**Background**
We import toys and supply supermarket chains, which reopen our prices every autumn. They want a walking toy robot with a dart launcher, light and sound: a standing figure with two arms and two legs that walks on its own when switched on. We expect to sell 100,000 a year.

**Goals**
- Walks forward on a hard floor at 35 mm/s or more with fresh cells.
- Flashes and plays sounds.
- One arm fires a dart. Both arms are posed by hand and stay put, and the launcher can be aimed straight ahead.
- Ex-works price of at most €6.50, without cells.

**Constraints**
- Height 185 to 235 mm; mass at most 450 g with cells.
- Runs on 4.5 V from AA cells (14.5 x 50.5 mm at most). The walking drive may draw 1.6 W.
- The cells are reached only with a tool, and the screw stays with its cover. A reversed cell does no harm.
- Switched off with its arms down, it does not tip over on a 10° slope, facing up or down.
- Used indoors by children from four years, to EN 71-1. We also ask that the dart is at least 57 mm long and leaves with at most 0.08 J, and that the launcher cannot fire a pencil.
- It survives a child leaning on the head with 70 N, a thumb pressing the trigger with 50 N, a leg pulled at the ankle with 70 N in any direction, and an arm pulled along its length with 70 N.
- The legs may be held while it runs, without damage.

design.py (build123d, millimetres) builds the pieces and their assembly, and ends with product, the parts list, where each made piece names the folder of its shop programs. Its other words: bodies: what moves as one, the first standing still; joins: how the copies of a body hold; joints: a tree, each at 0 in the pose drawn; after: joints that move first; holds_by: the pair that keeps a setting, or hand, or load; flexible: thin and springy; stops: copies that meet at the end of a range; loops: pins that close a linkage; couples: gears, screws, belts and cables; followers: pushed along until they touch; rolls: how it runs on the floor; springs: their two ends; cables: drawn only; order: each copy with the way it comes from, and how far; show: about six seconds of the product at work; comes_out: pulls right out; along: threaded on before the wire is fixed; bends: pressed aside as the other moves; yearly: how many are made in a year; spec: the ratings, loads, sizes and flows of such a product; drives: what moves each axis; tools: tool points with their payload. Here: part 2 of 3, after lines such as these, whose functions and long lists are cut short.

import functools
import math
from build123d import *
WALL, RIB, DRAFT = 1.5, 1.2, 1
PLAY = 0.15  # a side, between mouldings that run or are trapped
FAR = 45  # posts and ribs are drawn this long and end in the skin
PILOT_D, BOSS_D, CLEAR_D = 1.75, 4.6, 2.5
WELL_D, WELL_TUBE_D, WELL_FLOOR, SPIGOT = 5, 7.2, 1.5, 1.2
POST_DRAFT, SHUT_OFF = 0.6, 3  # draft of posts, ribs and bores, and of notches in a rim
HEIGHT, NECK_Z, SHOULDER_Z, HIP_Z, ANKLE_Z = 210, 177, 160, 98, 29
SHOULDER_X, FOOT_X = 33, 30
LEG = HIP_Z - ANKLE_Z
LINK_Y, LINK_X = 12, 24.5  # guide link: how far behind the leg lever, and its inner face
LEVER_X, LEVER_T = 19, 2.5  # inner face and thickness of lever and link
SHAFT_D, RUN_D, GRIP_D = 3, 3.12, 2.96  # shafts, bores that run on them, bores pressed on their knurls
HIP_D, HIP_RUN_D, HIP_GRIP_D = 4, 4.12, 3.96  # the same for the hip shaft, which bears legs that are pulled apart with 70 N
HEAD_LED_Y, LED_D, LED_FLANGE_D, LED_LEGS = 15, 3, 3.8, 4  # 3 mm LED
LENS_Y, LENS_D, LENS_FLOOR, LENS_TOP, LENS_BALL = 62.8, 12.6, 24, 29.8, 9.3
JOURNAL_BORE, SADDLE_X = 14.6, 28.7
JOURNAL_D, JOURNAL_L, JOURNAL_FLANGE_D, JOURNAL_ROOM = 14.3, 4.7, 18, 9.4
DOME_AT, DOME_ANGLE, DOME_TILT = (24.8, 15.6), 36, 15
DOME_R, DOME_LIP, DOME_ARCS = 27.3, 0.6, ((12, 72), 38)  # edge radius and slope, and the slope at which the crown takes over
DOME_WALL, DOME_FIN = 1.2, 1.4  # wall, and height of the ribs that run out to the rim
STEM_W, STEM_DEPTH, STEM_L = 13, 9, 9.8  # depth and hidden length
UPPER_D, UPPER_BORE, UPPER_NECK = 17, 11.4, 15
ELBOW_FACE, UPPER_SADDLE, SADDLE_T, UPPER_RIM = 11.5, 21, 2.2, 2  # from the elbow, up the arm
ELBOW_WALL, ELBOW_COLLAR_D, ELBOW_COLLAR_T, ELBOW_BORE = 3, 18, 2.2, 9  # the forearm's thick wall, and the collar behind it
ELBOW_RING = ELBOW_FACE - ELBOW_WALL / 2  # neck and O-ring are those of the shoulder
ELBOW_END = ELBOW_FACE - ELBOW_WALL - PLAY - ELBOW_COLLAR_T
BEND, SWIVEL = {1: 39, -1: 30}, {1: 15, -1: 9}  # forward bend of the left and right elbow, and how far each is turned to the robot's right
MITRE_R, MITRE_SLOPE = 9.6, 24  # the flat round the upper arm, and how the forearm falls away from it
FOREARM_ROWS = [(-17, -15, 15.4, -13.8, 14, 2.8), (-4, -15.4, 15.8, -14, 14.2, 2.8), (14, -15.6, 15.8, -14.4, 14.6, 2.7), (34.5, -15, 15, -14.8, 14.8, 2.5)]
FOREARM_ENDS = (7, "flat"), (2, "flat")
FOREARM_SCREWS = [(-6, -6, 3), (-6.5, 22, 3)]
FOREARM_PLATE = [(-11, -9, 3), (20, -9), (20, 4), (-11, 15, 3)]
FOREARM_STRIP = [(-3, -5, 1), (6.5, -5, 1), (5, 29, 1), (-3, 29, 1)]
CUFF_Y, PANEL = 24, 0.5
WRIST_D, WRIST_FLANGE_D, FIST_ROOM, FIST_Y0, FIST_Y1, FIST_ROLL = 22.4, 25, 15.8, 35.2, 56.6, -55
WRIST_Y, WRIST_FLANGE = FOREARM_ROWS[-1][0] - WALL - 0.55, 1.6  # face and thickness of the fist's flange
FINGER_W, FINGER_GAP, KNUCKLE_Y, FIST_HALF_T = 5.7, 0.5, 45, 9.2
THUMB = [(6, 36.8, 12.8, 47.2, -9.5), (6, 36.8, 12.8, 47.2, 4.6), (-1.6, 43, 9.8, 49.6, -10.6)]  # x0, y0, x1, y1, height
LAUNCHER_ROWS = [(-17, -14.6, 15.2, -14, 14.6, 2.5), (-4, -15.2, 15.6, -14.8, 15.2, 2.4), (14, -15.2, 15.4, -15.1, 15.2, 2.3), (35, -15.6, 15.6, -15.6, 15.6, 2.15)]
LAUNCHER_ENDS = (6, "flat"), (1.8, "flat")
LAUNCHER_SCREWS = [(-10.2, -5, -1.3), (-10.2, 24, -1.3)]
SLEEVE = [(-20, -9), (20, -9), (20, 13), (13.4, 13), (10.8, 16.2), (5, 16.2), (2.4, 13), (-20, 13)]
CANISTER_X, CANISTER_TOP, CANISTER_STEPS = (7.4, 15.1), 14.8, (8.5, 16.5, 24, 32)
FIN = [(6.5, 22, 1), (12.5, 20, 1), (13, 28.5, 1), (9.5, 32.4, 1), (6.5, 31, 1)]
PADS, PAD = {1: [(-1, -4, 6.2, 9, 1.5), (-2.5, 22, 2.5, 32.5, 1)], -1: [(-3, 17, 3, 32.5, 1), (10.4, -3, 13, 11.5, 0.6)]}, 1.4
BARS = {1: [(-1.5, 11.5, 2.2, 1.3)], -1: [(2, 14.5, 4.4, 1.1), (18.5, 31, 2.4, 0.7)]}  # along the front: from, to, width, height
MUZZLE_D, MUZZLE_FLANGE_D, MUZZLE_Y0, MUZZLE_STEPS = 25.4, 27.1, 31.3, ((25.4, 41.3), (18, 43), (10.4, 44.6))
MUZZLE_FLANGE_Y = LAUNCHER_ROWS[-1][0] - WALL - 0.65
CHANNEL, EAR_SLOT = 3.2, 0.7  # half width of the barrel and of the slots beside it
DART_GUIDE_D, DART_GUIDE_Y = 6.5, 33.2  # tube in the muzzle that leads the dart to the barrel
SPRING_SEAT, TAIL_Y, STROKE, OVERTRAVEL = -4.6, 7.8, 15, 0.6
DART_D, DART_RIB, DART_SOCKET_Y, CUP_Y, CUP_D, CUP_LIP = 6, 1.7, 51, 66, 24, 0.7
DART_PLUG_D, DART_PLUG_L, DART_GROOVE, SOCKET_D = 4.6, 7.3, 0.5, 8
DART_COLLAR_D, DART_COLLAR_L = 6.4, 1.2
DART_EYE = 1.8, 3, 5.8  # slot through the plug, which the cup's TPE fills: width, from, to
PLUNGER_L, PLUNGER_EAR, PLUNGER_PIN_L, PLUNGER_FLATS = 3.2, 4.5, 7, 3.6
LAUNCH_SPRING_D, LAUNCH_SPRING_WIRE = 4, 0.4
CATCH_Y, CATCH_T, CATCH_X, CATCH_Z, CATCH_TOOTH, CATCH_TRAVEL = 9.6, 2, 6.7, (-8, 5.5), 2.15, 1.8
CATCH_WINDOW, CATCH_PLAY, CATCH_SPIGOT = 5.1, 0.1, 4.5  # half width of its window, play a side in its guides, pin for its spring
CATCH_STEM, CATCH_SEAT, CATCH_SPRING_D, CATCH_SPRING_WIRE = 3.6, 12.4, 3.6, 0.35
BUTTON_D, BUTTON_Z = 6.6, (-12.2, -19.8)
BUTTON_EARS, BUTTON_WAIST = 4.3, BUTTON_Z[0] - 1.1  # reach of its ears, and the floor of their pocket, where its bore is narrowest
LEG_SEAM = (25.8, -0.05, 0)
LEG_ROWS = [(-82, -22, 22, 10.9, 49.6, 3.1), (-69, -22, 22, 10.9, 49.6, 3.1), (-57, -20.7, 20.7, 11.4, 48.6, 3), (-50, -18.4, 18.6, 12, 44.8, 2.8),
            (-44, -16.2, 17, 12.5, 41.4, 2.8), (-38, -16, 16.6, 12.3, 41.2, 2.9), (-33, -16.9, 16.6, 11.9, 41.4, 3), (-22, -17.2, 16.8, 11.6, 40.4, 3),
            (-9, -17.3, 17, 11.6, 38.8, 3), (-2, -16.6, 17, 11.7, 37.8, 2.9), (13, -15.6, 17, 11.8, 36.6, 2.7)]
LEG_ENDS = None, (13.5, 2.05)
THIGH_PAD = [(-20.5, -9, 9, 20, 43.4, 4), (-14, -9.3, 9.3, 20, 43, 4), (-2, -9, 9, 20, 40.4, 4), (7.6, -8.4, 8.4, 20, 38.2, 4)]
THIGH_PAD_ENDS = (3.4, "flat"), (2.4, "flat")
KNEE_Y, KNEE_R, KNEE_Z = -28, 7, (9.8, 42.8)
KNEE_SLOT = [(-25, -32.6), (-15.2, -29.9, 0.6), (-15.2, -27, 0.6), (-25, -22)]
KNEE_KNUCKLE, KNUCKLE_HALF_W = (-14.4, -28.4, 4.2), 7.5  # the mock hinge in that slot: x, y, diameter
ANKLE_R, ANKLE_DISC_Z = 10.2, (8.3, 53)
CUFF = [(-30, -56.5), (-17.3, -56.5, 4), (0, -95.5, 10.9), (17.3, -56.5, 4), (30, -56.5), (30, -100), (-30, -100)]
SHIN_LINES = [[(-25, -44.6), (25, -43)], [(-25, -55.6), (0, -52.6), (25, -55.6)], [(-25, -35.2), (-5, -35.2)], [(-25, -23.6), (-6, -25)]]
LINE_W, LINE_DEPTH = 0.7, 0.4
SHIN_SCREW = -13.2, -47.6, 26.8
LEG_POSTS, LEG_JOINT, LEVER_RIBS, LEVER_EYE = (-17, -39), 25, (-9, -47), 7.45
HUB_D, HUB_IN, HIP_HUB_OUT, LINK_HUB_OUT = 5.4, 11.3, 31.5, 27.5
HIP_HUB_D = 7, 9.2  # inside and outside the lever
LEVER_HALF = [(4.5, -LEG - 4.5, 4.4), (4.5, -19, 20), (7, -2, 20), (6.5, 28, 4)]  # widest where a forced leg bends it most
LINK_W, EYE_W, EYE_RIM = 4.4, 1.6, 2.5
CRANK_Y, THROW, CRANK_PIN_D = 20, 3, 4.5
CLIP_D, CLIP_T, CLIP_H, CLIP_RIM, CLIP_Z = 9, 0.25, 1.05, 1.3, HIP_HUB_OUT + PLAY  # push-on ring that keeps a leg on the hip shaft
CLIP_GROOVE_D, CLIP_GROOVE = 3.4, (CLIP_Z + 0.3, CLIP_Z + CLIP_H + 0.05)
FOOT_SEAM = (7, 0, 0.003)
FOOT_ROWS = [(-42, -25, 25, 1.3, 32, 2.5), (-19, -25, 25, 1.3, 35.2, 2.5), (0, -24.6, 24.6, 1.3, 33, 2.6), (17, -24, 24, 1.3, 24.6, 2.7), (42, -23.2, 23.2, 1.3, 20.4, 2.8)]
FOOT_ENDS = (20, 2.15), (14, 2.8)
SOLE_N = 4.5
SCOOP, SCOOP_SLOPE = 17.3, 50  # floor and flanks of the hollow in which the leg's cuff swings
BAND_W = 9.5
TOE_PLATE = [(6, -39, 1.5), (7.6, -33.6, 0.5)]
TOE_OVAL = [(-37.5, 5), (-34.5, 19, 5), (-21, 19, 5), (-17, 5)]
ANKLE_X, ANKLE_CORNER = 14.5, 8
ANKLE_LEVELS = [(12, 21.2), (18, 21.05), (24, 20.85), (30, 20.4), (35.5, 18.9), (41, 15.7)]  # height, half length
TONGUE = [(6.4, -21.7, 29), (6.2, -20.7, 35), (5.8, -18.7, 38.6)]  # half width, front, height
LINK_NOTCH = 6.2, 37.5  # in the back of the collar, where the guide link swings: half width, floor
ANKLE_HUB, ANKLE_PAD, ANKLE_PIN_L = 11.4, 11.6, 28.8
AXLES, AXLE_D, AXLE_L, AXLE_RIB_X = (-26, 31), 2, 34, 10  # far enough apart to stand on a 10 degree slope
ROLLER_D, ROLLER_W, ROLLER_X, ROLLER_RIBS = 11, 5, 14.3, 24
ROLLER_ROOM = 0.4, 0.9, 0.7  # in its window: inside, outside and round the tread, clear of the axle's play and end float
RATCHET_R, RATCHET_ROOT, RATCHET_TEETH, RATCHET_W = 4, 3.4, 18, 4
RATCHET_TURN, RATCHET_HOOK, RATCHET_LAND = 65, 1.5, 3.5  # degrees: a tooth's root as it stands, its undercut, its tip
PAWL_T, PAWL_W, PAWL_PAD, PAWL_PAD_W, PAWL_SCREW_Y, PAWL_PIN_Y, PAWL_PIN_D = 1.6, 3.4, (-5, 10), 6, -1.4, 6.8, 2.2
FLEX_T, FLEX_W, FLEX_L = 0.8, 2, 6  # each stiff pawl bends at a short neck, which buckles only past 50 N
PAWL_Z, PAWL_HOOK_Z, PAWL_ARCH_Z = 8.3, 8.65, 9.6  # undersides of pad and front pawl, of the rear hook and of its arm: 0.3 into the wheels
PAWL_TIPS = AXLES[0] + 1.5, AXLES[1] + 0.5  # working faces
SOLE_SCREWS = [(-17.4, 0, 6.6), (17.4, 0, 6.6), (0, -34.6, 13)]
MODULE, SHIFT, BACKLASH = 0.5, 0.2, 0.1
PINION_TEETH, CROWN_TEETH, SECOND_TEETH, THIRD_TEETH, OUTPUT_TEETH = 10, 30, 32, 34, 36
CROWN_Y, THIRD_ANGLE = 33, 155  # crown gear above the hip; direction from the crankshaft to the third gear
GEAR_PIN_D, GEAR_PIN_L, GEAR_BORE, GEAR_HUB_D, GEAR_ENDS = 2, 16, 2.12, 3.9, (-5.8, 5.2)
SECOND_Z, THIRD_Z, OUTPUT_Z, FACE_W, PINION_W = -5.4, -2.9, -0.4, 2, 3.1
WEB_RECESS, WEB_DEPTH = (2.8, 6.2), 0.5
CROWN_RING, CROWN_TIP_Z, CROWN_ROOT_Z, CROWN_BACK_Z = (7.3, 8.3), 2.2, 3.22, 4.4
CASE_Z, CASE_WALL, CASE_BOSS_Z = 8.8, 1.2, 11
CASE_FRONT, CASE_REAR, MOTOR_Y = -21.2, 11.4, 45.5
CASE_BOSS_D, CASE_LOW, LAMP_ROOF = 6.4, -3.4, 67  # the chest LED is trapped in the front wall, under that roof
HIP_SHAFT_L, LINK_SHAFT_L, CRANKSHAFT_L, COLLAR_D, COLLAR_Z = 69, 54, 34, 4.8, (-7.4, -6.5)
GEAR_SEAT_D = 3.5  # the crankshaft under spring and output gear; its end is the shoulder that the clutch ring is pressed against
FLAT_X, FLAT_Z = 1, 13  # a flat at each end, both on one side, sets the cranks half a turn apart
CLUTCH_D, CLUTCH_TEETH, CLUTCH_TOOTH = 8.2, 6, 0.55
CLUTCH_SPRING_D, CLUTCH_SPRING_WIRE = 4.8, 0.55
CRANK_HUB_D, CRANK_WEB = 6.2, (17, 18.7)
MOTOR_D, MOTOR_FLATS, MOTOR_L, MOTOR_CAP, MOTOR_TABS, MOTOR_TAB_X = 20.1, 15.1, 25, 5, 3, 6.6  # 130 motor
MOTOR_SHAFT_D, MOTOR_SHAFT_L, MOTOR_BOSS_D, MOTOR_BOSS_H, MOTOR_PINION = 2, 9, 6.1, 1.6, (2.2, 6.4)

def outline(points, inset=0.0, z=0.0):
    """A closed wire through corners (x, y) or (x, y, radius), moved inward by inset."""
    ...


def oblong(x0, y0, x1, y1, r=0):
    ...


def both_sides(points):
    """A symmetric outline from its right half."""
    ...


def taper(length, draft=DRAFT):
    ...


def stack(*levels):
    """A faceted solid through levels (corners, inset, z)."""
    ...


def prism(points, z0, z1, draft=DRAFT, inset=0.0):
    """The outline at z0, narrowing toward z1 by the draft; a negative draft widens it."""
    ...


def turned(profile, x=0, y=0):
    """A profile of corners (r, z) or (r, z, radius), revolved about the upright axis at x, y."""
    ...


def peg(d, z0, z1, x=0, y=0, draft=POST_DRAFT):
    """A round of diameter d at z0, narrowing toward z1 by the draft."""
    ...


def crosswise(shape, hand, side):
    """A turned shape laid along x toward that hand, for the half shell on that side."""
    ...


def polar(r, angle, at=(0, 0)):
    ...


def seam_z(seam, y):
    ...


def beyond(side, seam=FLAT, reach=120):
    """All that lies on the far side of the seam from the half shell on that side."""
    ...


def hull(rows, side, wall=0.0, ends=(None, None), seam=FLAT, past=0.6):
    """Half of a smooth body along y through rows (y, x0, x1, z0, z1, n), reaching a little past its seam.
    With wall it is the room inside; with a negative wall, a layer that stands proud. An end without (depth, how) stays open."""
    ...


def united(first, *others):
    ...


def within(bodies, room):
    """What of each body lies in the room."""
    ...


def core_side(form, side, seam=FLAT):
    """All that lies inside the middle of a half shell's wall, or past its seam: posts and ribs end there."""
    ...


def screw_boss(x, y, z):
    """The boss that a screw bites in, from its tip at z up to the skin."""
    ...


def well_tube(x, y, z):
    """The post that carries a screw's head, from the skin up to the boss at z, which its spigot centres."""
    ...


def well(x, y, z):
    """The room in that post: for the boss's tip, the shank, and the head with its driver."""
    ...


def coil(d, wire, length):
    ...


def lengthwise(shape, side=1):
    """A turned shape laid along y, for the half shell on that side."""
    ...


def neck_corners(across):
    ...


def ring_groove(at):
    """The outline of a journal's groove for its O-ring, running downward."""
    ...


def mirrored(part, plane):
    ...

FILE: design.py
def dish(wall):
    """The dome's bowl, or the room in it: an edge arc and a crown arc, tilted about x."""
    (edge, steep), blend = DOME_ARCS
    centre = polar(-edge, 90 - steep, (DOME_R, 0))
    crown = centre[0] / math.sin(math.radians(blend))
    on_edge = lambda slope: polar(edge - wall, 90 - slope, centre)
    on_crown = lambda slope: polar(crown + edge - wall, 90 - slope, (0, centre[1] - crown * math.cos(math.radians(blend))))
    lip = on_edge(steep)[0] + 0.2, -DOME_LIP - wall
    profile = Wire([Edge.make_line((0, lip[1]), lip), Edge.make_line(lip, on_edge(steep)), Edge.make_three_point_arc(*map(on_edge, (steep, (steep + blend) / 2, blend))),
                    Edge.make_three_point_arc(*map(on_crown, (blend, blend / 2, 0))), Edge.make_line(on_crown(0), (0, lip[1]))])
    return Rot(-DOME_TILT, 0, 0) * Solid.revolve(Plane.XZ * Face(profile), 360, Axis.Z)


def make_shoulder_dome():
    stem = oblong(-STEM_W / 2, -STEM_DEPTH / 2, STEM_W / 2, STEM_DEPTH / 2, 1.5)
    saddle = Pos(0, 0, -STEM_L) * lengthwise(peg(WELL_TUBE_D + 0.2, -STEM_DEPTH, STEM_DEPTH, draft=0), -1)  # stops on the screw post
    with BuildPart() as dome:
        add(dish(0))
        add(dish(DOME_WALL), mode=Mode.SUBTRACT)
        ribs = [Rot(0, 0, a) * prism(oblong(-30, -0.45, 30, 0.45), 7.5, 16, -DRAFT) for a in (0, 90)]
        fins = prism(oblong(-30, -0.5, 30, 0.5), 0.6, 16, -DRAFT).cut(dish(DOME_WALL + DOME_FIN))
        add(within(ribs + [fins, prism(stem, 1 - STEM_L, 16, -POST_DRAFT, 0.08)], dish(DOME_WALL / 2).fuse(peg(24, 5, -30))))
        add(within([prism(stem, -STEM_L - 1, 16, POST_DRAFT, 1.2)], dish(DOME_WALL + 0.1).fuse(peg(24, 5, -30))) + [saddle], mode=Mode.SUBTRACT)
    return dome.part


def upper_bore(past=1):
    top, wide, narrow = UPPER_SADDLE + SADDLE_T + UPPER_RIM, UPPER_BORE / 2, ELBOW_BORE / 2
    return lengthwise(turned([(0, top + past), (wide + taper(past, POST_DRAFT), top + past), (wide - taper(top - ELBOW_FACE - 2, POST_DRAFT), ELBOW_FACE + 2),
                              (narrow + 0.04, ELBOW_FACE + 0.8), (narrow - 0.04, ELBOW_END - 1), (0, ELBOW_END - 1)]))


def make_upper_arm():
    high, r, collar, behind = UPPER_SADDLE + SADDLE_T, UPPER_D / 2, ELBOW_COLLAR_D / 2, ELBOW_END + ELBOW_COLLAR_T
    body = [(0, UPPER_SADDLE + 0.15), (r, UPPER_SADDLE - 0.25, 0.4), (r, ELBOW_FACE + 0.15, 0.3), (JOURNAL_D / 2, ELBOW_FACE + 0.1), *ring_groove(ELBOW_RING),
            (JOURNAL_D / 2, behind + 0.05), (collar, behind - 0.05, 0.3), (collar, ELBOW_END + 0.2, 0.4), (0, ELBOW_END - 0.2)]
    rim = [(0, high - 0.15), (r, high + 0.25, 0.4), (r, high + UPPER_RIM - 0.2, 0.4), (0, high + UPPER_RIM + 0.2)]
    with BuildPart() as arm:
        add([lengthwise(turned(profile)) for profile in (body, rim)])
        add(Rot(-90, 0, 0) * prism(neck_corners(UPPER_NECK), UPPER_SADDLE - 1, high + 1, 0))
        add(upper_bore(), mode=Mode.SUBTRACT)
    return arm.part


# ---------------------------------------------------------------- forearms

def elbow_frame(hand):
    """A frame in the forearm, at the elbow, with y up the upper arm."""
    return Rot(0, 0, 180 + BEND[hand])


def mitre(hand, side, wall):
    face, reach = ELBOW_FACE - wall, MITRE_R - wall / 4
    cone = turned([(0, face + 0.2), (reach, face), (reach + 30, face - taper(30, MITRE_SLOPE)), (reach + 30, 50), (0, 50)])
    return elbow_frame(hand) * lengthwise(cone, side)


def elbow_wall(hand, side):
    """Thickens the flat round the upper arm, which carries the whole forearm."""
    return elbow_frame(hand) * prism(oblong(-20, ELBOW_FACE - ELBOW_WALL, 20, ELBOW_FACE + 1), 0, side * 20, -0.5)


def elbow_notch(hand, side):
    return elbow_frame(hand) * lengthwise(peg(JOURNAL_BORE, ELBOW_FACE - ELBOW_WALL - 0.4, ELBOW_FACE + 3, draft=0), side)


@functools.cache
def forearm_hull(side, wall):
    return hull(FOREARM_ROWS, side, wall, FOREARM_ENDS)


@functools.cache
def forearm_form(side, wall):
    return forearm_hull(side, wall).cut(mitre(1, side, wall))


def wrist_hole(d, y, side):
    return lengthwise(peg(d + 2 * PLAY, y - WALL - 0.5, y + 3, draft=0), side)


def forearm_half(side):
    wrist = FOREARM_ROWS[-1][0]
    with BuildPart() as half:
        add(forearm_form(side, 0))
        plates = [FOREARM_PLATE, oblong(-20, CUFF_Y, 20, wrist - 3.5)]
        add([p.cut(mitre(1, side, 0.3)) for p in within([prism(p, -side, side * 20) for p in plates], forearm_hull(side, -PANEL))])
        if side > 0:
            add(within([prism(FOREARM_STRIP, 2, 20)], forearm_hull(side, -2 * PANEL)))
        add(forearm_form(side, WALL), mode=Mode.SUBTRACT)
        add(beyond(side), mode=Mode.SUBTRACT)
        key = prism(oblong(-0.6, WRIST_Y - WRIST_FLANGE - 0.6, 0.6, wrist - 0.9), side * (WRIST_D / 2 + 0.3), side * 20, -DRAFT)
        behind = WRIST_Y - WRIST_FLANGE - 0.1
        stop = prism(oblong(-6, behind - RIB, 6, behind), side * (WRIST_D / 2 - WALL), side * 20, -POST_DRAFT)  # backs the fist's flange
        add(within([(screw_boss if side > 0 else well_tube)(*s) for s in FOREARM_SCREWS] + [key, stop, elbow_wall(1, side)], core_side(forearm_form, side)))
        add([elbow_notch(1, side), wrist_hole(WRIST_D, wrist, side), *(well(*s) for s in FOREARM_SCREWS if side < 0)], mode=Mode.SUBTRACT)
    return half.part


def make_forearm_outer():
    return forearm_half(1)


def make_forearm_inner():
    return forearm_half(-1)


def fist_room(past=1):
    r, mouth, start = FIST_ROOM / 2, WRIST_D / 2 - WALL, WRIST_Y - 2
    return lengthwise(turned([(0, start - past), (mouth + taper(past), start - past), (mouth - 0.1, FIST_Y0 - 0.4), (r, FIST_Y0 + 2.6), (r - 0.2, KNUCKLE_Y - 2),
                              (r - 1.6, FIST_Y1 - 6, 3), (r - 3.8, FIST_Y1 - 3.1, 3), (0, FIST_Y1 - 2.9)]))


def lump(x0, y0, x1, y1, top, edge=1.6, curl=1):
    """Half a block with bevelled edges, whose far end curls back."""
    return stack(*((oblong(x0, y0, x1, y1 - back, edge + 0.5), inset, z) for back, inset, z in ((0, 0, 0), (curl / 5, 0.2, 0.62 * top), (curl, edge, top))))


def fist_keyways():
    return [Rot(0, turn - FIST_ROLL, 0) * prism(oblong(-1, WRIST_Y - 3, 1, WRIST_Y + 0.3), WRIST_D / 2 + 0.05, 15, 0) for turn in (0, 180)]


def make_fist():
    width = 2 * FINGER_W
    with BuildPart() as fist:
        add(lengthwise(turned([(0, WRIST_Y - WRIST_FLANGE), (WRIST_FLANGE_D / 2, WRIST_Y - WRIST_FLANGE), (WRIST_FLANGE_D / 2, WRIST_Y - 0.1), (WRIST_D / 2, WRIST_Y),
                                (WRIST_D / 2, FIST_Y0 + 0.6), (FIST_HALF_T, FIST_Y0 + 4), (0, FIST_Y0 + 4.2)])))
        for side in (1, -1):  # the back of the hand, then the palm
            add(lump(-width - 0.2, FIST_Y0, width + 0.2, KNUCKLE_Y + 4, side * (FIST_HALF_T + 0.6), 3.2))
            add(lump(0.9 - width, FIST_Y0 + 4, width - 0.9, FIST_Y1 - 0.9, side * (FIST_HALF_T - 0.6), 1.9, 4.4))
            add([lump(k * FINGER_W + FINGER_GAP / 2, KNUCKLE_Y, (k + 1) * FINGER_W - FINGER_GAP / 2, FIST_Y1, side * FIST_HALF_T, 1.2, 4.6) for k in range(-2, 2)])
        add([lump(*block) for block in THUMB])
        add([fist_room(), *fist_keyways()], mode=Mode.SUBTRACT)
    return fist.part


# ---------------------------------------------------------------- launcher

@functools.cache
def launcher_hull(side, wall):
    return hull(LAUNCHER_ROWS, side, wall, LAUNCHER_ENDS)


def canister(y0, y1, inset, depth=0.4):
    """A length of the round-topped canister on the launcher's inner side."""
    x0, x1, top = CANISTER_X[0] + inset, CANISTER_X[1] - inset, CANISTER_TOP - inset
    ends = [Plane((0, y, 0), (1, 0, 0), (0, -1, lean)) * outline([(x0 - 0.2, -depth), (x1 + 0.1, -depth), (x1 - 0.1, top, (x1 - x0) / 2 - 0.3), (x0 + 0.1, top, (x1 - x0) / 2 - 0.3)])
            for y, lean in ((y0, 0.02), (y1, -0.02))]
    return Solid.make_loft(ends, ruled=True)


@functools.cache
def launcher_form(side, wall):
    form = launcher_hull(side, wall)
    if side > 0:
        form = form.fuse(canister(CANISTER_STEPS[0] + 0.5 + wall, CANISTER_STEPS[-1] - 0.5 - wall, 0.5 + 1.1 * wall, 0.2 + wall / 8))
    return form.cut(mitre(-1, side, wall))


def button_hole():
    return peg(BUTTON_D + 0.4, BUTTON_WAIST, -25, 0, CATCH_Y + CATCH_T / 2, -POST_DRAFT)


def launcher_half(side):
    end, catch_middle = LAUNCHER_ROWS[-1][0], CATCH_Y + CATCH_T / 2
    rib = lambda x0, y0, x1, y1, edge=0: prism(oblong(x0, y0, x1, y1), side * edge, side * 20, -POST_DRAFT)
    with BuildPart() as half:
        add(launcher_form(side, 0))
        add([p.cut(mitre(-1, side, 0.3)) for p in within([prism(SLEEVE, -side, side * 20)], launcher_hull(side, -PANEL))])
        front = LAUNCHER_ROWS[1][2]
        if side > 0:
            add([canister(a + 0.4, b - 0.4, 0, 0.1) for a, b in zip(CANISTER_STEPS, CANISTER_STEPS[1:])])
        pads = [oblong(*pad) for pad in PADS[side]] + [FIN] * (side < 0)
        add(within([prism(p, side * 2, side * 20) for p in pads], launcher_hull(side, -PAD)))
        add([prism(oblong(front - 1.4, y0, front + proud, y1, 0.4), -side * 0.3, side * high, 2) for y0, y1, high, proud in BARS[side]])
        add(launcher_form(side, WALL), mode=Mode.SUBTRACT)
        add(beyond(side), mode=Mode.SUBTRACT)
        barrel = [rib(hand * CHANNEL, SPRING_SEAT - RIB / 2, hand * (CHANNEL + RIB), MUZZLE_Y0 - 0.4) for hand in (1, -1)]
        barrel += [rib(-CHANNEL - 0.5, SPRING_SEAT - RIB, CHANNEL + 0.5, SPRING_SEAT), rib(-0.55, SPRING_SEAT - 0.5, 0.55, MUZZLE_Y0 + 1.3, CHANNEL)]
        barrel += [rib(-0.45, SPRING_SEAT - 0.4, 0.45, TAIL_Y - PLUNGER_L - 1, LAUNCH_SPRING_D / 2 + 0.3)]  # keeps the spring off the catch
        barrel = [part.cut(elbow_frame(-1) * prism(oblong(-20, ELBOW_END - 0.4, 20, 20), side * 20, -side, -POST_DRAFT)) for part in barrel]  # room for the upper arm's collar
        guide = CATCH_X + CATCH_PLAY
        barrel += [rib(hand * (guide + 0.1), CATCH_Y - RIB, hand * (guide + RIB), CATCH_Y + CATCH_T + RIB) for hand in (1, -1)]  # the catch slides between these
        barrel += [peg(2 * CHANNEL + 0.6, CATCH_Z[1] + CATCH_TRAVEL, 20, 0, catch_middle, -POST_DRAFT)] * (side > 0)  # cup for its spring
        barrel += [elbow_wall(-1, side), *((screw_boss if side > 0 else well_tube)(*s) for s in LAUNCHER_SCREWS)]
        add(within(barrel, core_side(launcher_form, side)))
        gap = oblong(-CATCH_X + 0.5, CATCH_Y - PLAY, CATCH_X - 0.5, CATCH_Y + CATCH_T + 0.05)
        cuts = [prism(gap, CATCH_Z[1] + CATCH_TRAVEL if side > 0 else CATCH_Z[0], -side * 0.5, -POST_DRAFT),
                prism(oblong(-5, TAIL_Y - PLUNGER_L + 0.4 - OVERTRAVEL, 5, TAIL_Y + STROKE), -side, side * EAR_SLOT, 0), elbow_notch(-1, side), wrist_hole(MUZZLE_D, end, side)]
        if side > 0:
            cuts.append(peg(CATCH_SPRING_D + 0.3, CATCH_SEAT, 1, 0, catch_middle, -POST_DRAFT))
        else:
            cuts += [button_hole(), peg(BUTTON_D + 0.4, BUTTON_WAIST, 1, 0, catch_middle, -POST_DRAFT), *(well(*s) for s in LAUNCHER_SCREWS),
                     prism(oblong(-1.5, catch_middle - BUTTON_EARS - 0.3, 1.5, catch_middle + BUTTON_EARS + 0.3), BUTTON_WAIST, -1, -POST_DRAFT, -0.3)]
        add(cuts, mode=Mode.SUBTRACT)
    return half.part


def make_launcher_inner():
    return launcher_half(1)


def make_launcher_outer():
    return launcher_half(-1)


def cross(across, rib):
    a, b = across / 2, rib / 2
    return [(x * c - y * s, x * s + y * c) for c, s in ((1, 0), (0, 1), (-1, 0), (0, -1)) for x, y in ((a, -b), (a, b), (b, b))]


def muzzle_form(wall):
    flange = MUZZLE_FLANGE_Y
    profile = [(0, MUZZLE_Y0), (MUZZLE_FLANGE_D / 2, MUZZLE_Y0), (MUZZLE_FLANGE_D / 2 - 0.05, flange), (MUZZLE_D / 2, flange)] if not wall else [(0, MUZZLE_Y0 - wall), (MUZZLE_D / 2 - wall + 0.05, MUZZLE_Y0 - wall)]
    for (d, top), following in zip(MUZZLE_STEPS, MUZZLE_STEPS[1:] + (None,)):
        profile += [(d / 2 - wall - 0.2, top - wall, 0.7 * (not wall)), (following[0] / 2 - wall if following else 0, top - wall)]
    return turned(profile)


def muzzle_mouth():
    """Takes the dart's cross, and no pencil."""
    return prism(cross(DART_D + 0.5, DART_RIB + 0.5), MUZZLE_STEPS[1][1] - 0.3, MUZZLE_STEPS[2][1] + 1, -3)


def muzzle_keyways():
    return prism(oblong(-0.85, -15, 0.85, 15), MUZZLE_FLANGE_Y, MUZZLE_Y0 - 1, -3)


def make_muzzle():
    with BuildPart() as muzzle:
        add(muzzle_form(0))
        add([peg(2, MUZZLE_STEPS[1][1] - 0.5, MUZZLE_STEPS[1][1] + 0.8, *polar(7, 45 + 90 * k), 5) for k in range(4)])
        add(muzzle_form(WALL), mode=Mode.SUBTRACT)
        add(peg(DART_GUIDE_D + 2, DART_GUIDE_Y, MUZZLE_STEPS[2][1] - WALL + 0.2, draft=-POST_DRAFT))
        add([peg(DART_GUIDE_D, MUZZLE_STEPS[2][1] - WALL, MUZZLE_Y0, draft=-POST_DRAFT), muzzle_mouth(), muzzle_keyways()], mode=Mode.SUBTRACT)
    return muzzle.part


def dart_plug():
    """The outline of the grooved plug that the cup is moulded over, from the collar to its tip."""
    r, groove = DART_PLUG_D / 2, DART_PLUG_D / 2 - DART_GROOVE
    return [(r, 0), (r, 0.6), (groove, 1.1), (groove, 2.1), (r, 2.2), (r, DART_PLUG_L - 0.6), (r - 0.5, DART_PLUG_L - 0.1), (0, DART_PLUG_L)]


def dart_eye():
    """The cup is locked on by the bar of TPE that runs through this slot."""
    wide, start, end = DART_EYE
    return prism(oblong(-wide / 2, start, wide / 2, end, wide / 2 - 0.05), -DART_D / 2, DART_D / 2, 0)


def make_dart_shaft():
    r, notch, collar = DART_D / 2, CATCH_TOOTH - 0.15, DART_SOCKET_Y - DART_COLLAR_L
    with BuildPart() as shaft:
        add(Rot(-90, 0, 0) * prism(cross(DART_D + 1, DART_RIB), TAIL_Y, collar + 0.5, 0))
        add(lengthwise(turned([(0, TAIL_Y), (r - 0.7, TAIL_Y), (r, TAIL_Y + 1), (r, CATCH_Y), (notch, CATCH_Y), (notch, CATCH_Y + CATCH_T + 0.4),
                               (r, CATCH_Y + CATCH_T + 1), (r, collar + 1), (0, collar + 1)])), mode=Mode.INTERSECT)
        add(lengthwise(turned([(0, collar - 0.1), (DART_COLLAR_D / 2, collar), (DART_COLLAR_D / 2, DART_SOCKET_Y), *((x, DART_SOCKET_Y + z) for x, z in dart_plug())])))
        add(Pos(0, DART_SOCKET_Y) * dart_eye(), mode=Mode.SUBTRACT)
    return shaft.part


def make_dart_cup():
    r, top = SOCKET_D / 2, CUP_Y - DART_SOCKET_Y
    with BuildPart() as cup:
        add(turned([*dart_plug()[::-1], (r - 0.1, 0, 0.5), (r + 0.1, top - 5.6, 1), (CUP_D / 3, top - 4, 14),
                    (CUP_D / 2, top - CUP_LIP), (CUP_D / 2 - 0.5, top), (CUP_D / 3 - 0.6, top - 2.9, 12), (2.5, top - 4.2, 6), (0, top - 4.2)]))
        add(Rot(90, 0, 0) * dart_eye())
    return cup.part


def make_plunger():
    """Its flats pass under the catch's tooth, so only a notched dart can cock it."""
    r, pin = DART_D / 2, LAUNCH_SPRING_D / 2 - LAUNCH_SPRING_WIRE - 0.2
    with BuildPart() as plunger:
        add(prism(oblong(-r, -PLUNGER_FLATS / 2, r, PLUNGER_FLATS / 2, 0.8), 0, -PLUNGER_L))
        add(turned([(0, -PLUNGER_L - PLUNGER_PIN_L), (pin - 0.4, -PLUNGER_L - PLUNGER_PIN_L), (pin - 0.1, 0.6 - PLUNGER_L - PLUNGER_PIN_L), (pin, -PLUNGER_L), (0, -PLUNGER_L)]))
        add(prism(oblong(-PLUNGER_EAR, -EAR_SLOT + PLAY, PLUNGER_EAR, EAR_SLOT - PLAY, 0.3), 0, 0.4 - PLUNGER_L))
    return plunger.part


def make_catch():
    """Drawn flat: y points to the button."""
    top, bottom = -CATCH_Z[0], -CATCH_Z[1]
    stem = -BUTTON_Z[1] - WALL
    with BuildPart() as catch:
        with BuildSketch():
            add(Face(outline(both_sides([(0.9, bottom - CATCH_SPIGOT, 0.5), (0.9, bottom), (CATCH_X, bottom, 1), (CATCH_X, top, 1), (CATCH_STEM / 2, top, 0.5), (CATCH_STEM / 2, stem, 0.5)]))))
            add(Face(outline(oblong(-CATCH_WINDOW, -CATCH_TOOTH, CATCH_WINDOW, CHANNEL + CATCH_TRAVEL + 0.2, 0.3))), mode=Mode.SUBTRACT)
        extrude(amount=CATCH_T)
        with BuildSketch(Plane.YZ):  # ramp on which the dart pushes it aside
            Polygon((0.1 - CATCH_TOOTH, 0.3), (0.1 - CATCH_TOOTH, CATCH_T + 0.1), (-CATCH_TOOTH - 1.15, CATCH_T + 0.1), align=None)
        extrude(amount=CHANNEL + 0.3, both=True, mode=Mode.SUBTRACT)
    return catch.part


def make_release_button():
    high = BUTTON_Z[0] - BUTTON_Z[1]
    with BuildPart() as button:
        add(turned([(0, 0), (BUTTON_D / 2, 0), (BUTTON_D / 2 - 0.1, high, 0.8), (0, high)]))
        add(prism(oblong(-1.3, -BUTTON_EARS, 1.3, BUTTON_EARS, 0.5), 0, 1))  # ears under the shell keep it captive
        add(prism(oblong(-CATCH_STEM / 2, -CATCH_T / 2, CATCH_STEM / 2, CATCH_T / 2), high - WALL, -1, 0, 0.02), mode=Mode.SUBTRACT)
    return button.part


def make_launch_spring():
    return coil(LAUNCH_SPRING_D, LAUNCH_SPRING_WIRE, TAIL_Y - PLUNGER_L - SPRING_SEAT)


def make_catch_spring():
    return coil(CATCH_SPRING_D, CATCH_SPRING_WIRE, CATCH_SEAT - CATCH_Z[1])


# ---------------------------------------------------------------- legs

@functools.cache
def leg_hull(side, wall):
    return hull(LEG_ROWS, side, wall, LEG_ENDS, LEG_SEAM)


def disc(r, y, top, side, wall):
    """A knee or ankle cover, with a bevel and a slightly domed face."""
    at = lambda depth: top - side * (depth + wall)
    return turned([(0, at(7 - wall)), (r - wall + 0.25, at(7 - wall)), (r - wall, at(1.7 - 0.5 * wall)), (r - 0.6 * wall - 1.8, at(0.35)), (0, at(0))], 0, y)


@functools.cache
def leg_form(side, wall):
    covers = [disc(KNEE_R, KNEE_Y, KNEE_Z[side > 0], side, wall), disc(ANKLE_R, -LEG, ANKLE_DISC_Z[side > 0], side, wall)]
    if side > 0:
        covers.append(hull(THIGH_PAD, side, wall, THIGH_PAD_ENDS, (30, 0, 0)))
    seam = seam_z(LEG_SEAM, KNEE_Y)
    return united(leg_hull(side, wall), *covers).cut(prism(KNEE_SLOT, seam - 3 * side, seam + 20 * side, -DRAFT, -wall))


def cuff_cut(side):
    seam = seam_z(LEG_SEAM, CUFF[0][1])
    return prism(CUFF, seam - 3 * side, seam + 30 * side, -SHUT_OFF, 1.1)


def leg_notches():
    """In the inner half: the ways for the hip hub and the link's hub."""
    hole = HUB_D / 2 + 0.3
    return [peg(HIP_HUB_D[0] + 0.4, 16, 5, draft=-DRAFT), prism(oblong(LINK_Y - hole - 0.1, -hole - 1.8, LINK_Y + hole - 0.1, hole + 1.8, hole - 0.1), 23, 5, -SHUT_OFF)]


def lever_notch():
    wide = LEVER_HALF[2][0] + 0.1
    return prism(oblong(-wide, 7, wide, 16), LEVER_X - PLAY, 28, -SHUT_OFF)


def leg_screws():
    return [(0, y, LEG_JOINT) for y in LEG_POSTS] + [SHIN_SCREW]


@functools.cache
def leg_half(side):
    with BuildPart() as half:
        add(leg_form(side, 0))
        lines = [prism([(x, y - LINE_W / 2) for x, y in line] + [(x, y + LINE_W / 2) for x, y in line[::-1]], 27.5 - 3 * side, 27.5 + 25 * side, -POST_DRAFT) for line in SHIN_LINES]
        spared = [leg_hull(side, LINE_DEPTH), peg(2 * KNEE_R + 1.5, 0, 60, 0, KNEE_Y, 0)]
        add(Compound(lines).cut(*spared), mode=Mode.SUBTRACT)
        (x, y, d), seam = KNEE_KNUCKLE, seam_z(LEG_SEAM, KNEE_Y)
        add(peg(d, seam - side, seam + side * KNUCKLE_HALF_W, x, y, DRAFT))
        add(leg_form(side, WALL), mode=Mode.SUBTRACT)
        add([beyond(side, LEG_SEAM), cuff_cut(side)], mode=Mode.SUBTRACT)
        if side > 0:
            face = LEVER_X + LEVER_T + 0.1
            posts = [screw_boss(*s) for s in leg_screws()] + [prism(oblong(-3, y - 0.5, 3, y + 0.5), face, FAR, -POST_DRAFT) for y in LEVER_RIBS]
            backing = [Rot(0, 0, 45 + 90 * k) * prism(oblong(CLIP_D / 2 - CLIP_RIM + 0.3, -0.5, CLIP_D / 2 + 0.7, 0.5), CLIP_Z + CLIP_T + 0.05, FAR, -POST_DRAFT) for k in range(4)]  # pushes the ring on
            posts += [peg(HIP_HUB_D[1] + 2.4, HIP_HUB_OUT - 2.5, FAR, draft=-DRAFT).cut(peg(HIP_HUB_D[1] + 0.15, HIP_HUB_OUT - 3, FAR + 1)), *backing,
                      prism(oblong(LINK_Y - 2.6, -3, LINK_Y - 1.4, 3), LINK_HUB_OUT + 0.3, FAR, -DRAFT)]
            add(within(posts, core_side(leg_form, side, LEG_SEAM)))
        else:
            shoulders = [peg(LEVER_EYE + 1.4, LEVER_X, 0, 0, y, -POST_DRAFT) for y in LEG_POSTS]  # the lever lies on these
            add(within([well_tube(*s) for s in leg_screws()] + shoulders, core_side(leg_form, side, LEG_SEAM)))
            add([*(well(*s) for s in leg_screws()), *leg_notches(), lever_notch()], mode=Mode.SUBTRACT)
    return half.part


def make_left_leg_outer():
    return leg_half(1)


def make_left_leg_inner():
    return leg_half(-1)


def make_right_leg_outer():
    return mirrored(leg_half(1), Plane.XY)


def make_right_leg_inner():
    return mirrored(leg_half(-1), Plane.XY)


def hub(z0, z1, y, blade, across=(HUB_D, HUB_D)):
    """A long bearing that stands out of both faces of the blade of a lever or link."""
    face, low, high = blade + LEVER_T, across[0] / 2, across[1] / 2
    start, end = low - taper(z0 - blade, 0.5), high - taper(z1 - face, 0.5)
    return turned([(0, z0), (start - 0.3, z0), (start, z0 + 0.3), (low, blade), (high, face), (end, z1 - 0.3), (end - 0.3, z1), (0, z1)], 0, y)

def bore(d, z0, z1, x=0, y=0, lead=0.3, waist=None):
    """A through hole with a lead-in at each end; a long one is drafted both ways from the waist at which its pins meet."""
    low, high = (d / 2 + (0 if waist is None else taper(z - waist, POST_DRAFT)) for z in (z0, z1))
    middle = [] if waist is None else [(d / 2, waist)]
    return turned([(0, z0 - 1), (low + lead, z0 - 1), (low + lead, z0), (low, z0 + lead), *middle, (high, z1 - lead), (high + lead, z1), (high + lead, z1 + 1), (0, z1 + 1)], x, y)


def ankle_hub(blade):
    return hub(FOOT_X - ANKLE_HUB, FOOT_X + ANKLE_HUB, -LEG, blade, (HUB_D + 0.2, HUB_D + 0.2))


def ankle_bore():
    return bore(RUN_D, FOOT_X - ANKLE_HUB, FOOT_X + ANKLE_HUB, 0, -LEG, 0.2, FOOT_X)


def make_leg_lever():
    slot = 2 * THROW + CRANK_PIN_D + 1
    with BuildPart() as lever:
        with BuildSketch(Plane.XY.offset(LEVER_X)):
            add(Face(outline(both_sides(LEVER_HALF))))
            with Locations(*[(0, y) for y in LEG_POSTS]):
                Circle(LEVER_EYE / 2 + EYE_W)
                Circle(LEVER_EYE / 2, mode=Mode.SUBTRACT)
            with Locations((0, CRANK_Y)):
                SlotOverall(slot, CRANK_PIN_D + 0.2, rotation=90, mode=Mode.SUBTRACT)
        extrude(amount=LEVER_T)
        face, eye = LEVER_X + LEVER_T, LEVER_EYE / 2
        add([turned([(eye, face), (eye + EYE_W, face), (eye + EYE_W - 0.1, face + EYE_RIM), (eye + 0.1, face + EYE_RIM)], 0, y) for y in LEG_POSTS])
        add([hub(HUB_IN, HIP_HUB_OUT, 0, LEVER_X, HIP_HUB_D), ankle_hub(LEVER_X)])
        add([bore(HIP_RUN_D, HUB_IN, HIP_HUB_OUT, lead=0.3, waist=LEVER_X), ankle_bore()], mode=Mode.SUBTRACT)
    return lever.part


def make_guide_link():
    with BuildPart() as link:
        with BuildSketch(Plane.XY.offset(LINK_X)):
            with Locations((0, -LEG / 2)):
                Rectangle(LINK_W, LEG)
        extrude(amount=LEVER_T)
        add([hub(HUB_IN, LINK_HUB_OUT, 0, LINK_X), ankle_hub(LINK_X)])
        add([bore(RUN_D, HUB_IN, LINK_HUB_OUT, lead=0.1, waist=LINK_X), ankle_bore()], mode=Mode.SUBTRACT)
    return link.part


# ---------------------------------------------------------------- feet

@functools.cache
def foot_hull(side, wall):
    return hull([(*row[:5], row[5] if side > 0 else SOLE_N) for row in FOOT_ROWS], side, wall, FOOT_ENDS, FOOT_SEAM)


def across_foot(points, inset=0.0):
    return Plane.YZ * prism(points, -40, 40, 0, inset)


def scoop(wider):
    reach, rise = 7.8, 40
    flank = reach + rise / math.tan(math.radians(SCOOP_SLOPE))
    return across_foot(both_sides([(reach, SCOOP, 8), (flank, SCOOP + rise)]), -wider)


def ankle_collar(wall):
    (low, wide), *middle, (high, narrow) = ANKLE_LEVELS
    levels = [(low - wall, wide), *middle, (high + wall / 3, narrow - wall / 3)]
    half = lambda z: ANKLE_X + taper(ANKLE_Z - low, 0.7) - taper(z - low + wall, 0.7)
    return Solid.make_loft([outline(oblong(-half(z), -y, half(z), y, ANKLE_CORNER), wall, z) for z, y in levels])


@functools.cache
def foot_form(side, wall):
    return foot_hull(side, wall).cut(scoop(wall)).fuse(ankle_collar(wall)) if side > 0 else foot_hull(side, wall)


def ankle_holes(x0=-20, x1=20):
    return [Pos(0, y, ANKLE_Z) * Rot(0, 90, 0) * peg(GRIP_D, x0, x1, draft=0) for y in (0, LINK_Y)]


def link_notch():
    half, floor = LINK_NOTCH
    return prism(oblong(-half, LINK_Y, half, 2 * LINK_Y), floor, ANKLE_LEVELS[-1][0] + 1, -SHUT_OFF)


def make_foot_upper():
    with BuildPart() as upper:
        add(foot_hull(1, 0))
        add(scoop(BAND_W).cut(foot_hull(1, LINE_DEPTH), across_foot(oblong(-6, 0, 60, 70)), across_foot(oblong(-60, 0, 60, 14.6))), mode=Mode.SUBTRACT)  # strap over the instep
        ovals = across_foot(TOE_OVAL).cut(prism(oblong(-17, -50, 17, 0), 0, 30, -DRAFT))
        add(within([prism(both_sides(TOE_PLATE), 15, 40), *ovals.solids()], foot_hull(1, -LINE_DEPTH)))
        add(scoop(0), mode=Mode.SUBTRACT)
        add([ankle_collar(0), stack(*((oblong(-x, y, x, y + 3, 0.8), 0, z) for x, y, z in TONGUE))])
        add(foot_form(1, WALL), mode=Mode.SUBTRACT)
        seats = [prism(oblong(hand * ANKLE_PAD, y - 2.8, hand * (ANKLE_X - 1.1), y + 2.8), ANKLE_LEVELS[-1][0], ANKLE_Z - 3.2, POST_DRAFT) for hand in (1, -1) for y in (0, LINK_Y)]  # for the pins
        add(within(seats, ankle_collar(WALL / 2)))
        add([beyond(1, FOOT_SEAM), link_notch(), *ankle_holes()], mode=Mode.SUBTRACT)
        caps = [prism(oblong(hand * AXLE_RIB_X - 0.6, y - 1.8, hand * AXLE_RIB_X + 0.6, y + 1.8), ROLLER_D / 2 + AXLE_D / 2 + 0.1, FAR, -POST_DRAFT) for hand in (1, -1) for y in AXLES]
        add(within([screw_boss(*s) for s in SOLE_SCREWS] + caps, core_side(foot_form, 1, FOOT_SEAM)))
    return upper.part


def sole_windows():
    wheel = lambda x, y, half_w, half_l: prism(oblong(x - half_w, y - half_l, x + half_w, y + half_l, 0.6), 8.4, -1, -SHUT_OFF)
    inside, outside, tread = ROLLER_ROOM
    rollers = [wheel(hand * (ROLLER_X + (outside - inside) / 2), y, (ROLLER_W + inside + outside) / 2, ROLLER_D / 2 + tread) for y in AXLES for hand in (-1, 1)]
    return rollers + [wheel(0, y, RATCHET_W / 2 + 0.4, RATCHET_R + 0.4) for y in AXLES]


def make_sole():
    axle_z, slot = ROLLER_D / 2, AXLE_D / 2 + 0.1
    with BuildPart() as sole:
        add(foot_form(-1, 0))
        add([foot_form(-1, WALL), beyond(-1, FOOT_SEAM)], mode=Mode.SUBTRACT)
        posts = [prism(oblong(hand * AXLE_RIB_X - 0.9, y - 3.2, hand * AXLE_RIB_X + 0.9, y + 3.2), axle_z + slot, 0, -DRAFT) for hand in (1, -1) for y in AXLES]
        posts += [well_tube(*s) for s in SOLE_SCREWS] + [peg(BOSS_D + 1, PAWL_Z, 0, 0, PAWL_SCREW_Y, -DRAFT), peg(PAWL_PIN_D + 1.4, PAWL_Z, 0, 0, PAWL_PIN_Y, -DRAFT)]
        add(within(posts, core_side(foot_form, -1, FOOT_SEAM)))
        add(peg(PAWL_PIN_D, PAWL_Z, PAWL_Z + PAWL_T + 0.4, 0, PAWL_PIN_Y, 3))
        add([Plane.YZ * prism(oblong(y - slot, axle_z - slot, y + slot, axle_z + 3, slot - 0.05), -AXLE_RIB_X - 1.5, AXLE_RIB_X + 1.5, 0) for y in AXLES], mode=Mode.SUBTRACT)
        add([*(well(*s) for s in SOLE_SCREWS), *sole_windows(), peg(PILOT_D, PAWL_Z + 0.1, 0, 0, PAWL_SCREW_Y)], mode=Mode.SUBTRACT)
    return sole.part


def make_roller():
    with BuildPart() as roller:
        with BuildSketch():
            Circle(ROLLER_D / 2)
            with PolarLocations(ROLLER_D / 2 + 0.1, ROLLER_RIBS, 180 / ROLLER_RIBS):
                Circle(0.45, mode=Mode.SUBTRACT)
        extrude(amount=ROLLER_W / 2, both=True)
        add(bore(AXLE_D - 0.06, -ROLLER_W / 2, ROLLER_W / 2), mode=Mode.SUBTRACT)
    return roller.part


def make_ratchet_wheel():
    pitch = 360 / RATCHET_TEETH
    with BuildPart() as wheel:
        with BuildSketch():
            Polygon(*(p for k in range(RATCHET_TEETH) for p in (polar(RATCHET_ROOT, k * pitch), polar(RATCHET_R, k * pitch - RATCHET_HOOK), polar(RATCHET_R, k * pitch - RATCHET_HOOK + RATCHET_LAND))), align=None)
        extrude(amount=RATCHET_W / 2, both=True)
        add(bore(AXLE_D - 0.06, -RATCHET_W / 2, RATCHET_W / 2), mode=Mode.SUBTRACT)
    return wheel.part


def pawl_underside():
    """Of the rear pawl, from its neck, over its wheel, to the root of its hook."""
    return [(PAWL_PAD[1] + FLEX_L, PAWL_Z), (PAWL_PAD[1] + FLEX_L + 3, PAWL_Z), (AXLES[1] - 2, PAWL_ARCH_Z), (PAWL_TIPS[1], PAWL_ARCH_Z)]


def make_pawl_leaf():
    """Both pawls lie on top of their wheels: the front one is a strut, the rear one a hook."""
    (front, rear), necks, top = PAWL_TIPS, (PAWL_PAD[0] - FLEX_L, PAWL_PAD[1] + FLEX_L), PAWL_Z + PAWL_T
    strut = [(front, PAWL_Z), (necks[0], PAWL_Z), (necks[0], PAWL_Z + FLEX_T), (necks[0] - 0.8, top), (front + 0.9, top), (front, PAWL_Z + 0.2)]
    hook = [*pawl_underside(), (rear + 0.02, PAWL_HOOK_Z), (rear + 0.4, PAWL_HOOK_Z + 0.08), (rear + 1.7, PAWL_ARCH_Z), (rear + 0.8, PAWL_ARCH_Z + PAWL_T - 0.05),
            (AXLES[1] - 2, PAWL_ARCH_Z + PAWL_T - 0.05), (necks[1] + 0.8, top - 0.3), (necks[1], PAWL_Z + FLEX_T)]
    with BuildPart() as leaf:
        with BuildSketch(Plane.YZ):
            for pawl in (strut, hook):
                Polygon(*pawl, align=None)
        extrude(amount=PAWL_W / 2, both=True)
        add(prism(oblong(-FLEX_W / 2, necks[0], FLEX_W / 2, necks[1]), PAWL_Z, PAWL_Z + FLEX_T, 0))
        add(prism(oblong(-PAWL_PAD_W / 2, PAWL_PAD[0], PAWL_PAD_W / 2, PAWL_PAD[1], 1), PAWL_Z, top))
        add([peg(d, 0, ROLLER_D, 0, y, 0) for d, y in ((CLEAR_D - 0.1, PAWL_SCREW_Y), (PAWL_PIN_D + 0.1, PAWL_PIN_Y))], mode=Mode.SUBTRACT)
    return leaf.part


def shaft_profile(d, length, collar=()):
    r, end = d / 2, length / 2
    return [(0, -end), (r - 0.3, -end), (r, 0.3 - end), *collar, (r, end - 0.3), (r - 0.3, end), (0, end)]


def shaft(profile):
    with BuildPart() as pin:
        with BuildSketch(Plane.XZ):
            add(Face(outline(profile)))
        revolve(axis=Axis.Z)
    return pin.part


def make_roller_axle():
    return shaft(shaft_profile(AXLE_D, AXLE_L))


def make_ankle_pin():
    return shaft(shaft_profile(SHAFT_D, ANKLE_PIN_L))


# ---------------------------------------------------------------- gearbox

def centres(teeth):
    return MODULE * (PINION_TEETH + teeth) / 2


def between(a, b, from_a, from_b):
    """The point ahead of the line from a up to b, at these distances from them."""
    span = math.dist(a, b)
    return polar(from_a, math.degrees(math.atan2(b[1] - a[1], b[0] - a[0]) + math.acos((from_a**2 + span**2 - from_b**2) / (2 * from_a * span))), a)


def meshed(wheel_at, wheel_turn, teeth, pinion_at):
    """How far a pinion is turned so that it meshes with that wheel."""
    way = math.degrees(math.atan2(pinion_at[1] - wheel_at[1], pinion_at[0] - wheel_at[0]))
    return (way + 180 - (180 - teeth * (way - wheel_turn)) / PINION_TEETH) % (360 / PINION_TEETH)


HIPS, OUTPUT_AT, CROWN_AT = [(0, 0), (LINK_Y, 0)], (0, CRANK_Y), (0, CROWN_Y)
THIRD_AT = polar(centres(OUTPUT_TEETH), THIRD_ANGLE, OUTPUT_AT)
SECOND_AT = between(THIRD_AT, CROWN_AT, centres(THIRD_TEETH), centres(SECOND_TEETH))
THIRD_TURN = meshed(OUTPUT_AT, 0, OUTPUT_TEETH, THIRD_AT)
SECOND_TURN = meshed(THIRD_AT, THIRD_TURN, THIRD_TEETH, SECOND_AT)
CROWN_TURN = meshed(SECOND_AT, SECOND_TURN, SECOND_TEETH, CROWN_AT)
MOTOR_TURN = (CROWN_TURN - 90) * CROWN_TEETH / PINION_TEETH + 90 + 180 / PINION_TEETH
GEAR_PINS = [THIRD_AT, SECOND_AT, CROWN_AT]
LAMP_Z = -CASE_FRONT - CASE_WALL - 1.05  # back of the chest LED's flange, ahead of the hip


def flank_angle(teeth, r):
    """Half the angle that a 20 degree involute tooth takes up at radius r; pinions are shifted out, wheels in and thinned by the backlash."""
    involute, pressure, shift = lambda a: math.tan(a) - a, math.radians(20), SHIFT if teeth == PINION_TEETH else -SHIFT
    base, thinned = MODULE * teeth / 2 * math.cos(pressure), BACKLASH / MODULE if shift < 0 else 0
    return math.degrees((math.pi / 2 + 2 * shift * math.tan(pressure) - thinned) / teeth + involute(pressure) - involute(math.acos(min(base / r, 1))))


def gear_outline(teeth):
    shifted = MODULE * (teeth / 2 + (SHIFT if teeth == PINION_TEETH else -SHIFT))
    root, tip = shifted - 1.25 * MODULE, shifted + MODULE
    start = max(root, MODULE * teeth / 2 * math.cos(math.radians(20)))
    radii, edges = (start, 0.6 * start + 0.4 * tip, tip), []
    for k in range(teeth):
        at = lambda r, way, tooth=k: polar(r, tooth * 360 / teeth + way * flank_angle(teeth, r))
        edges += [Edge.make_three_point_arc(*(at(r, way) for r in radii)) for way in (-1, 1)]
        edges += [Edge.make_line(at(root, way), at(start, way)) for way in (-1, 1) if start > root]
        edges += [Edge.make_line(at(tip, -1), at(tip, 1)), Edge.make_line(at(root, 1), at(root, -1, k + 1))]
    return Face(Wire(edges))


def web_recess(z, past=1):
    """Thins a wheel's web, so that it shrinks evenly."""
    (inner, outer), floor = WEB_RECESS, z + WEB_DEPTH
    return turned([(inner - 0.1, z - past), (outer + 0.1, z - past), (outer, floor), (inner, floor)])


def compound_gear(teeth, z):
    with BuildPart() as gear:
        extrude(Pos(0, 0, z) * gear_outline(teeth), FACE_W, dir=(0, 0, 1))
        extrude(Pos(0, 0, z + FACE_W) * gear_outline(PINION_TEETH), PINION_W, dir=(0, 0, 1))
        add([peg(GEAR_HUB_D, z + FACE_W + PINION_W, GEAR_ENDS[1]), peg(GEAR_HUB_D + 0.4, z, GEAR_ENDS[0])])
        add([bore(GEAR_BORE, *GEAR_ENDS, lead=0.1, waist=0), web_recess(z)], mode=Mode.SUBTRACT)
    return gear.part


def make_second_gear():
    return compound_gear(SECOND_TEETH, SECOND_Z)


def make_third_gear():
    with BuildPart() as gear:
        add(compound_gear(THIRD_TEETH, THIRD_Z))
        add(prism(oblong(0, -0.7, GEAR_HUB_D, 0.7), GEAR_ENDS[0] + WEB_DEPTH, GEAR_ENDS[0] - 1, -SHUT_OFF), mode=Mode.SUBTRACT)  # sinks the gate below the thrust face
    return gear.part


def crown_tooth(r):
    """A tooth's section at radius r, where it rolls on the pinion as a rack would."""
    rolling = r * PINION_TEETH / CROWN_TEETH
    slope = math.tan(math.acos(MODULE * PINION_TEETH / 2 * math.cos(math.radians(20)) / rolling))
    half = lambda z: math.pi * r / CROWN_TEETH - rolling * math.radians(flank_angle(PINION_TEETH, rolling)) - 0.04 + slope * (z - rolling)
    return Wire.make_polygon([(r, way * half(z), z) for way, z in ((1, CROWN_ROOT_Z), (1, CROWN_TIP_Z), (-1, CROWN_TIP_Z), (-1, CROWN_ROOT_Z))])


def make_crown_gear():
    tooth = Solid.make_loft([crown_tooth(r) for r in CROWN_RING], ruled=True)
    with BuildPart() as gear:
        add(peg(2 * CROWN_RING[1] + 0.25, CROWN_ROOT_Z, CROWN_BACK_Z))
        with PolarLocations(0, CROWN_TEETH):
            add(tooth)
        extrude(Pos(0, 0, GEAR_ENDS[0]) * gear_outline(PINION_TEETH), PINION_W, dir=(0, 0, 1))
        add([peg(6.4, CROWN_ROOT_Z, GEAR_ENDS[0] + PINION_W), peg(GEAR_HUB_D + 0.4, CROWN_BACK_Z, GEAR_ENDS[1])])
        add(bore(GEAR_BORE, *GEAR_ENDS, lead=0.1, waist=0), mode=Mode.SUBTRACT)
    return gear.part


def make_motor_pinion():
    with BuildPart() as pinion:
        extrude(Pos(0, 0, MOTOR_PINION[0]) * gear_outline(PINION_TEETH), MOTOR_PINION[1] - MOTOR_PINION[0], dir=(0, 0, 1))
        add(bore(MOTOR_SHAFT_D - 0.04, *MOTOR_PINION, lead=0.2), mode=Mode.SUBTRACT)
    return pinion.part


def clutch_teeth(spare):
    """Ridges that ride out of their notches when the legs are held."""
    face = OUTPUT_Z + FACE_W
    ridge = Plane.YZ * prism([(-CLUTCH_TOOTH - 0.3, face + 0.2), (-0.1, face - CLUTCH_TOOTH), (0.1, face - CLUTCH_TOOTH), (CLUTCH_TOOTH + 0.3, face + 0.2)], 2.5 - spare, CLUTCH_D / 2 - 0.2 + spare, 0)
    return [Rot(0, 0, 360 * k / CLUTCH_TEETH) * ridge for k in range(CLUTCH_TEETH)]


def make_output_gear():
    with BuildPart() as gear:
        extrude(Pos(0, 0, OUTPUT_Z) * gear_outline(OUTPUT_TEETH), FACE_W, dir=(0, 0, 1))
        add([bore(GEAR_SEAT_D + RUN_D - SHAFT_D, OUTPUT_Z, OUTPUT_Z + FACE_W, lead=0.05), web_recess(OUTPUT_Z), *clutch_teeth(0.15)], mode=Mode.SUBTRACT)
    return gear.part


def make_clutch_ring():
    face, end = OUTPUT_Z + FACE_W, CASE_Z - CASE_WALL - 0.2
    with BuildPart() as ring:
        add(turned([(0, face), (CLUTCH_D / 2, face), (CLUTCH_D / 2 - 0.03, face + 1.5), (CRANK_HUB_D / 2, face + 1.5, 0.5), (CRANK_HUB_D / 2 - 0.06, end), (0, end)]))
        add(clutch_teeth(0))
        add(bore(GRIP_D, face, end, lead=0.05), mode=Mode.SUBTRACT)
    return ring.part


def make_clutch_spring():
    return coil(CLUTCH_SPRING_D, CLUTCH_SPRING_WIRE, OUTPUT_Z - COLLAR_Z[1])


def crankshaft_profile():
    seat, shoulder = GEAR_SEAT_D / 2, OUTPUT_Z + FACE_W
    return shaft_profile(SHAFT_D, CRANKSHAFT_L, [(SHAFT_D / 2, COLLAR_Z[0]), (COLLAR_D / 2, COLLAR_Z[0]), (COLLAR_D / 2, COLLAR_Z[1]), (seat, COLLAR_Z[1]), (seat, shoulder), (SHAFT_D / 2, shoulder)])


def make_crankshaft():
    with BuildPart() as crankshaft:
        add(shaft(crankshaft_profile()))
        add([prism(oblong(FLAT_X, -SHAFT_D, SHAFT_D, SHAFT_D), end * FLAT_Z, end * CRANKSHAFT_L, 0) for end in (1, -1)], mode=Mode.SUBTRACT)
    return crankshaft.part


def hip_shaft_profile(grooved=True):
    r, end = HIP_D / 2, HIP_SHAFT_L / 2
    groove = [(r, CLIP_GROOVE[0]), *((CLIP_GROOVE_D / 2, z) for z in CLIP_GROOVE), (r, CLIP_GROOVE[1])] * grooved
    half = [*groove, (r, end - 0.8), (r - 0.5, end), (0, end)]
    return [(x, -z) for x, z in half[::-1]] + half


def make_hip_shaft():
    return shaft(hip_shaft_profile())


def make_link_shaft():
    return shaft(shaft_profile(SHAFT_D, LINK_SHAFT_L))


def make_crank():
    start, tip, pin, end = CASE_BOSS_Z + 0.25, LEVER_X + LEVER_T + 0.5, CRANK_PIN_D / 2, CRANKSHAFT_L / 2
    flat = [(FLAT_X - 0.02, end + 0.5), (FLAT_X - 0.02, FLAT_Z + 0.8), (GRIP_D / 2 + 0.1, FLAT_Z + 0.1), (GRIP_D / 2 + 0.1, end + 0.5)]
    with BuildPart() as crank:
        add([peg(2 * THROW + CRANK_PIN_D + 1, *CRANK_WEB), peg(CRANK_HUB_D, CRANK_WEB[0], start)])
        add(turned([(0, CRANK_WEB[1]), (pin + 0.3, CRANK_WEB[1]), (pin, CRANK_WEB[1] + 0.3), (pin - 0.03, tip - 0.4), (pin - 0.4, tip), (0, tip)], 0, THROW))
        seat = turned([(0, start - 1), (GRIP_D / 2 + 0.3, start - 1), (GRIP_D / 2 + 0.3, start), (GRIP_D / 2, start + 0.3), (GRIP_D / 2, end), (0, end)])
        add([seat.cut(Plane.XZ * prism(flat, -SHAFT_D, SHAFT_D, 0)), peg(CRANK_PIN_D / 3, CRANK_WEB[1], tip + 1, 0, THROW, -DRAFT)], mode=Mode.SUBTRACT)
    return crank.part


def case_notches(side):
    """For the motor's two bosses and its terminals, and for the chest LED and its leads."""
    top = MOTOR_Y + MOTOR_L
    return ([lengthwise(peg(MOTOR_BOSS_D + 0.1, y0, y1, draft=0), side) for y0, y1 in ((MOTOR_Y - 2, MOTOR_Y + 1), (top - 1, top + 3))]
            + [prism(oblong(x - 1.2, top - 1, x + 1.2, top + 3), -side, side * 1.3) for x in (-MOTOR_TAB_X, MOTOR_TAB_X)]
            + [Pos(0, LENS_Y) * crosswise(peg(LED_D + 0.15, LAMP_Z - 2, 1 - CASE_FRONT, draft=0), -1, side),
               prism(oblong(-CASE_REAR - 3.6, LAMP_ROOF - 2, -CASE_REAR - 1.1, LAMP_ROOF + 1), -side, side * 2, SHUT_OFF)])
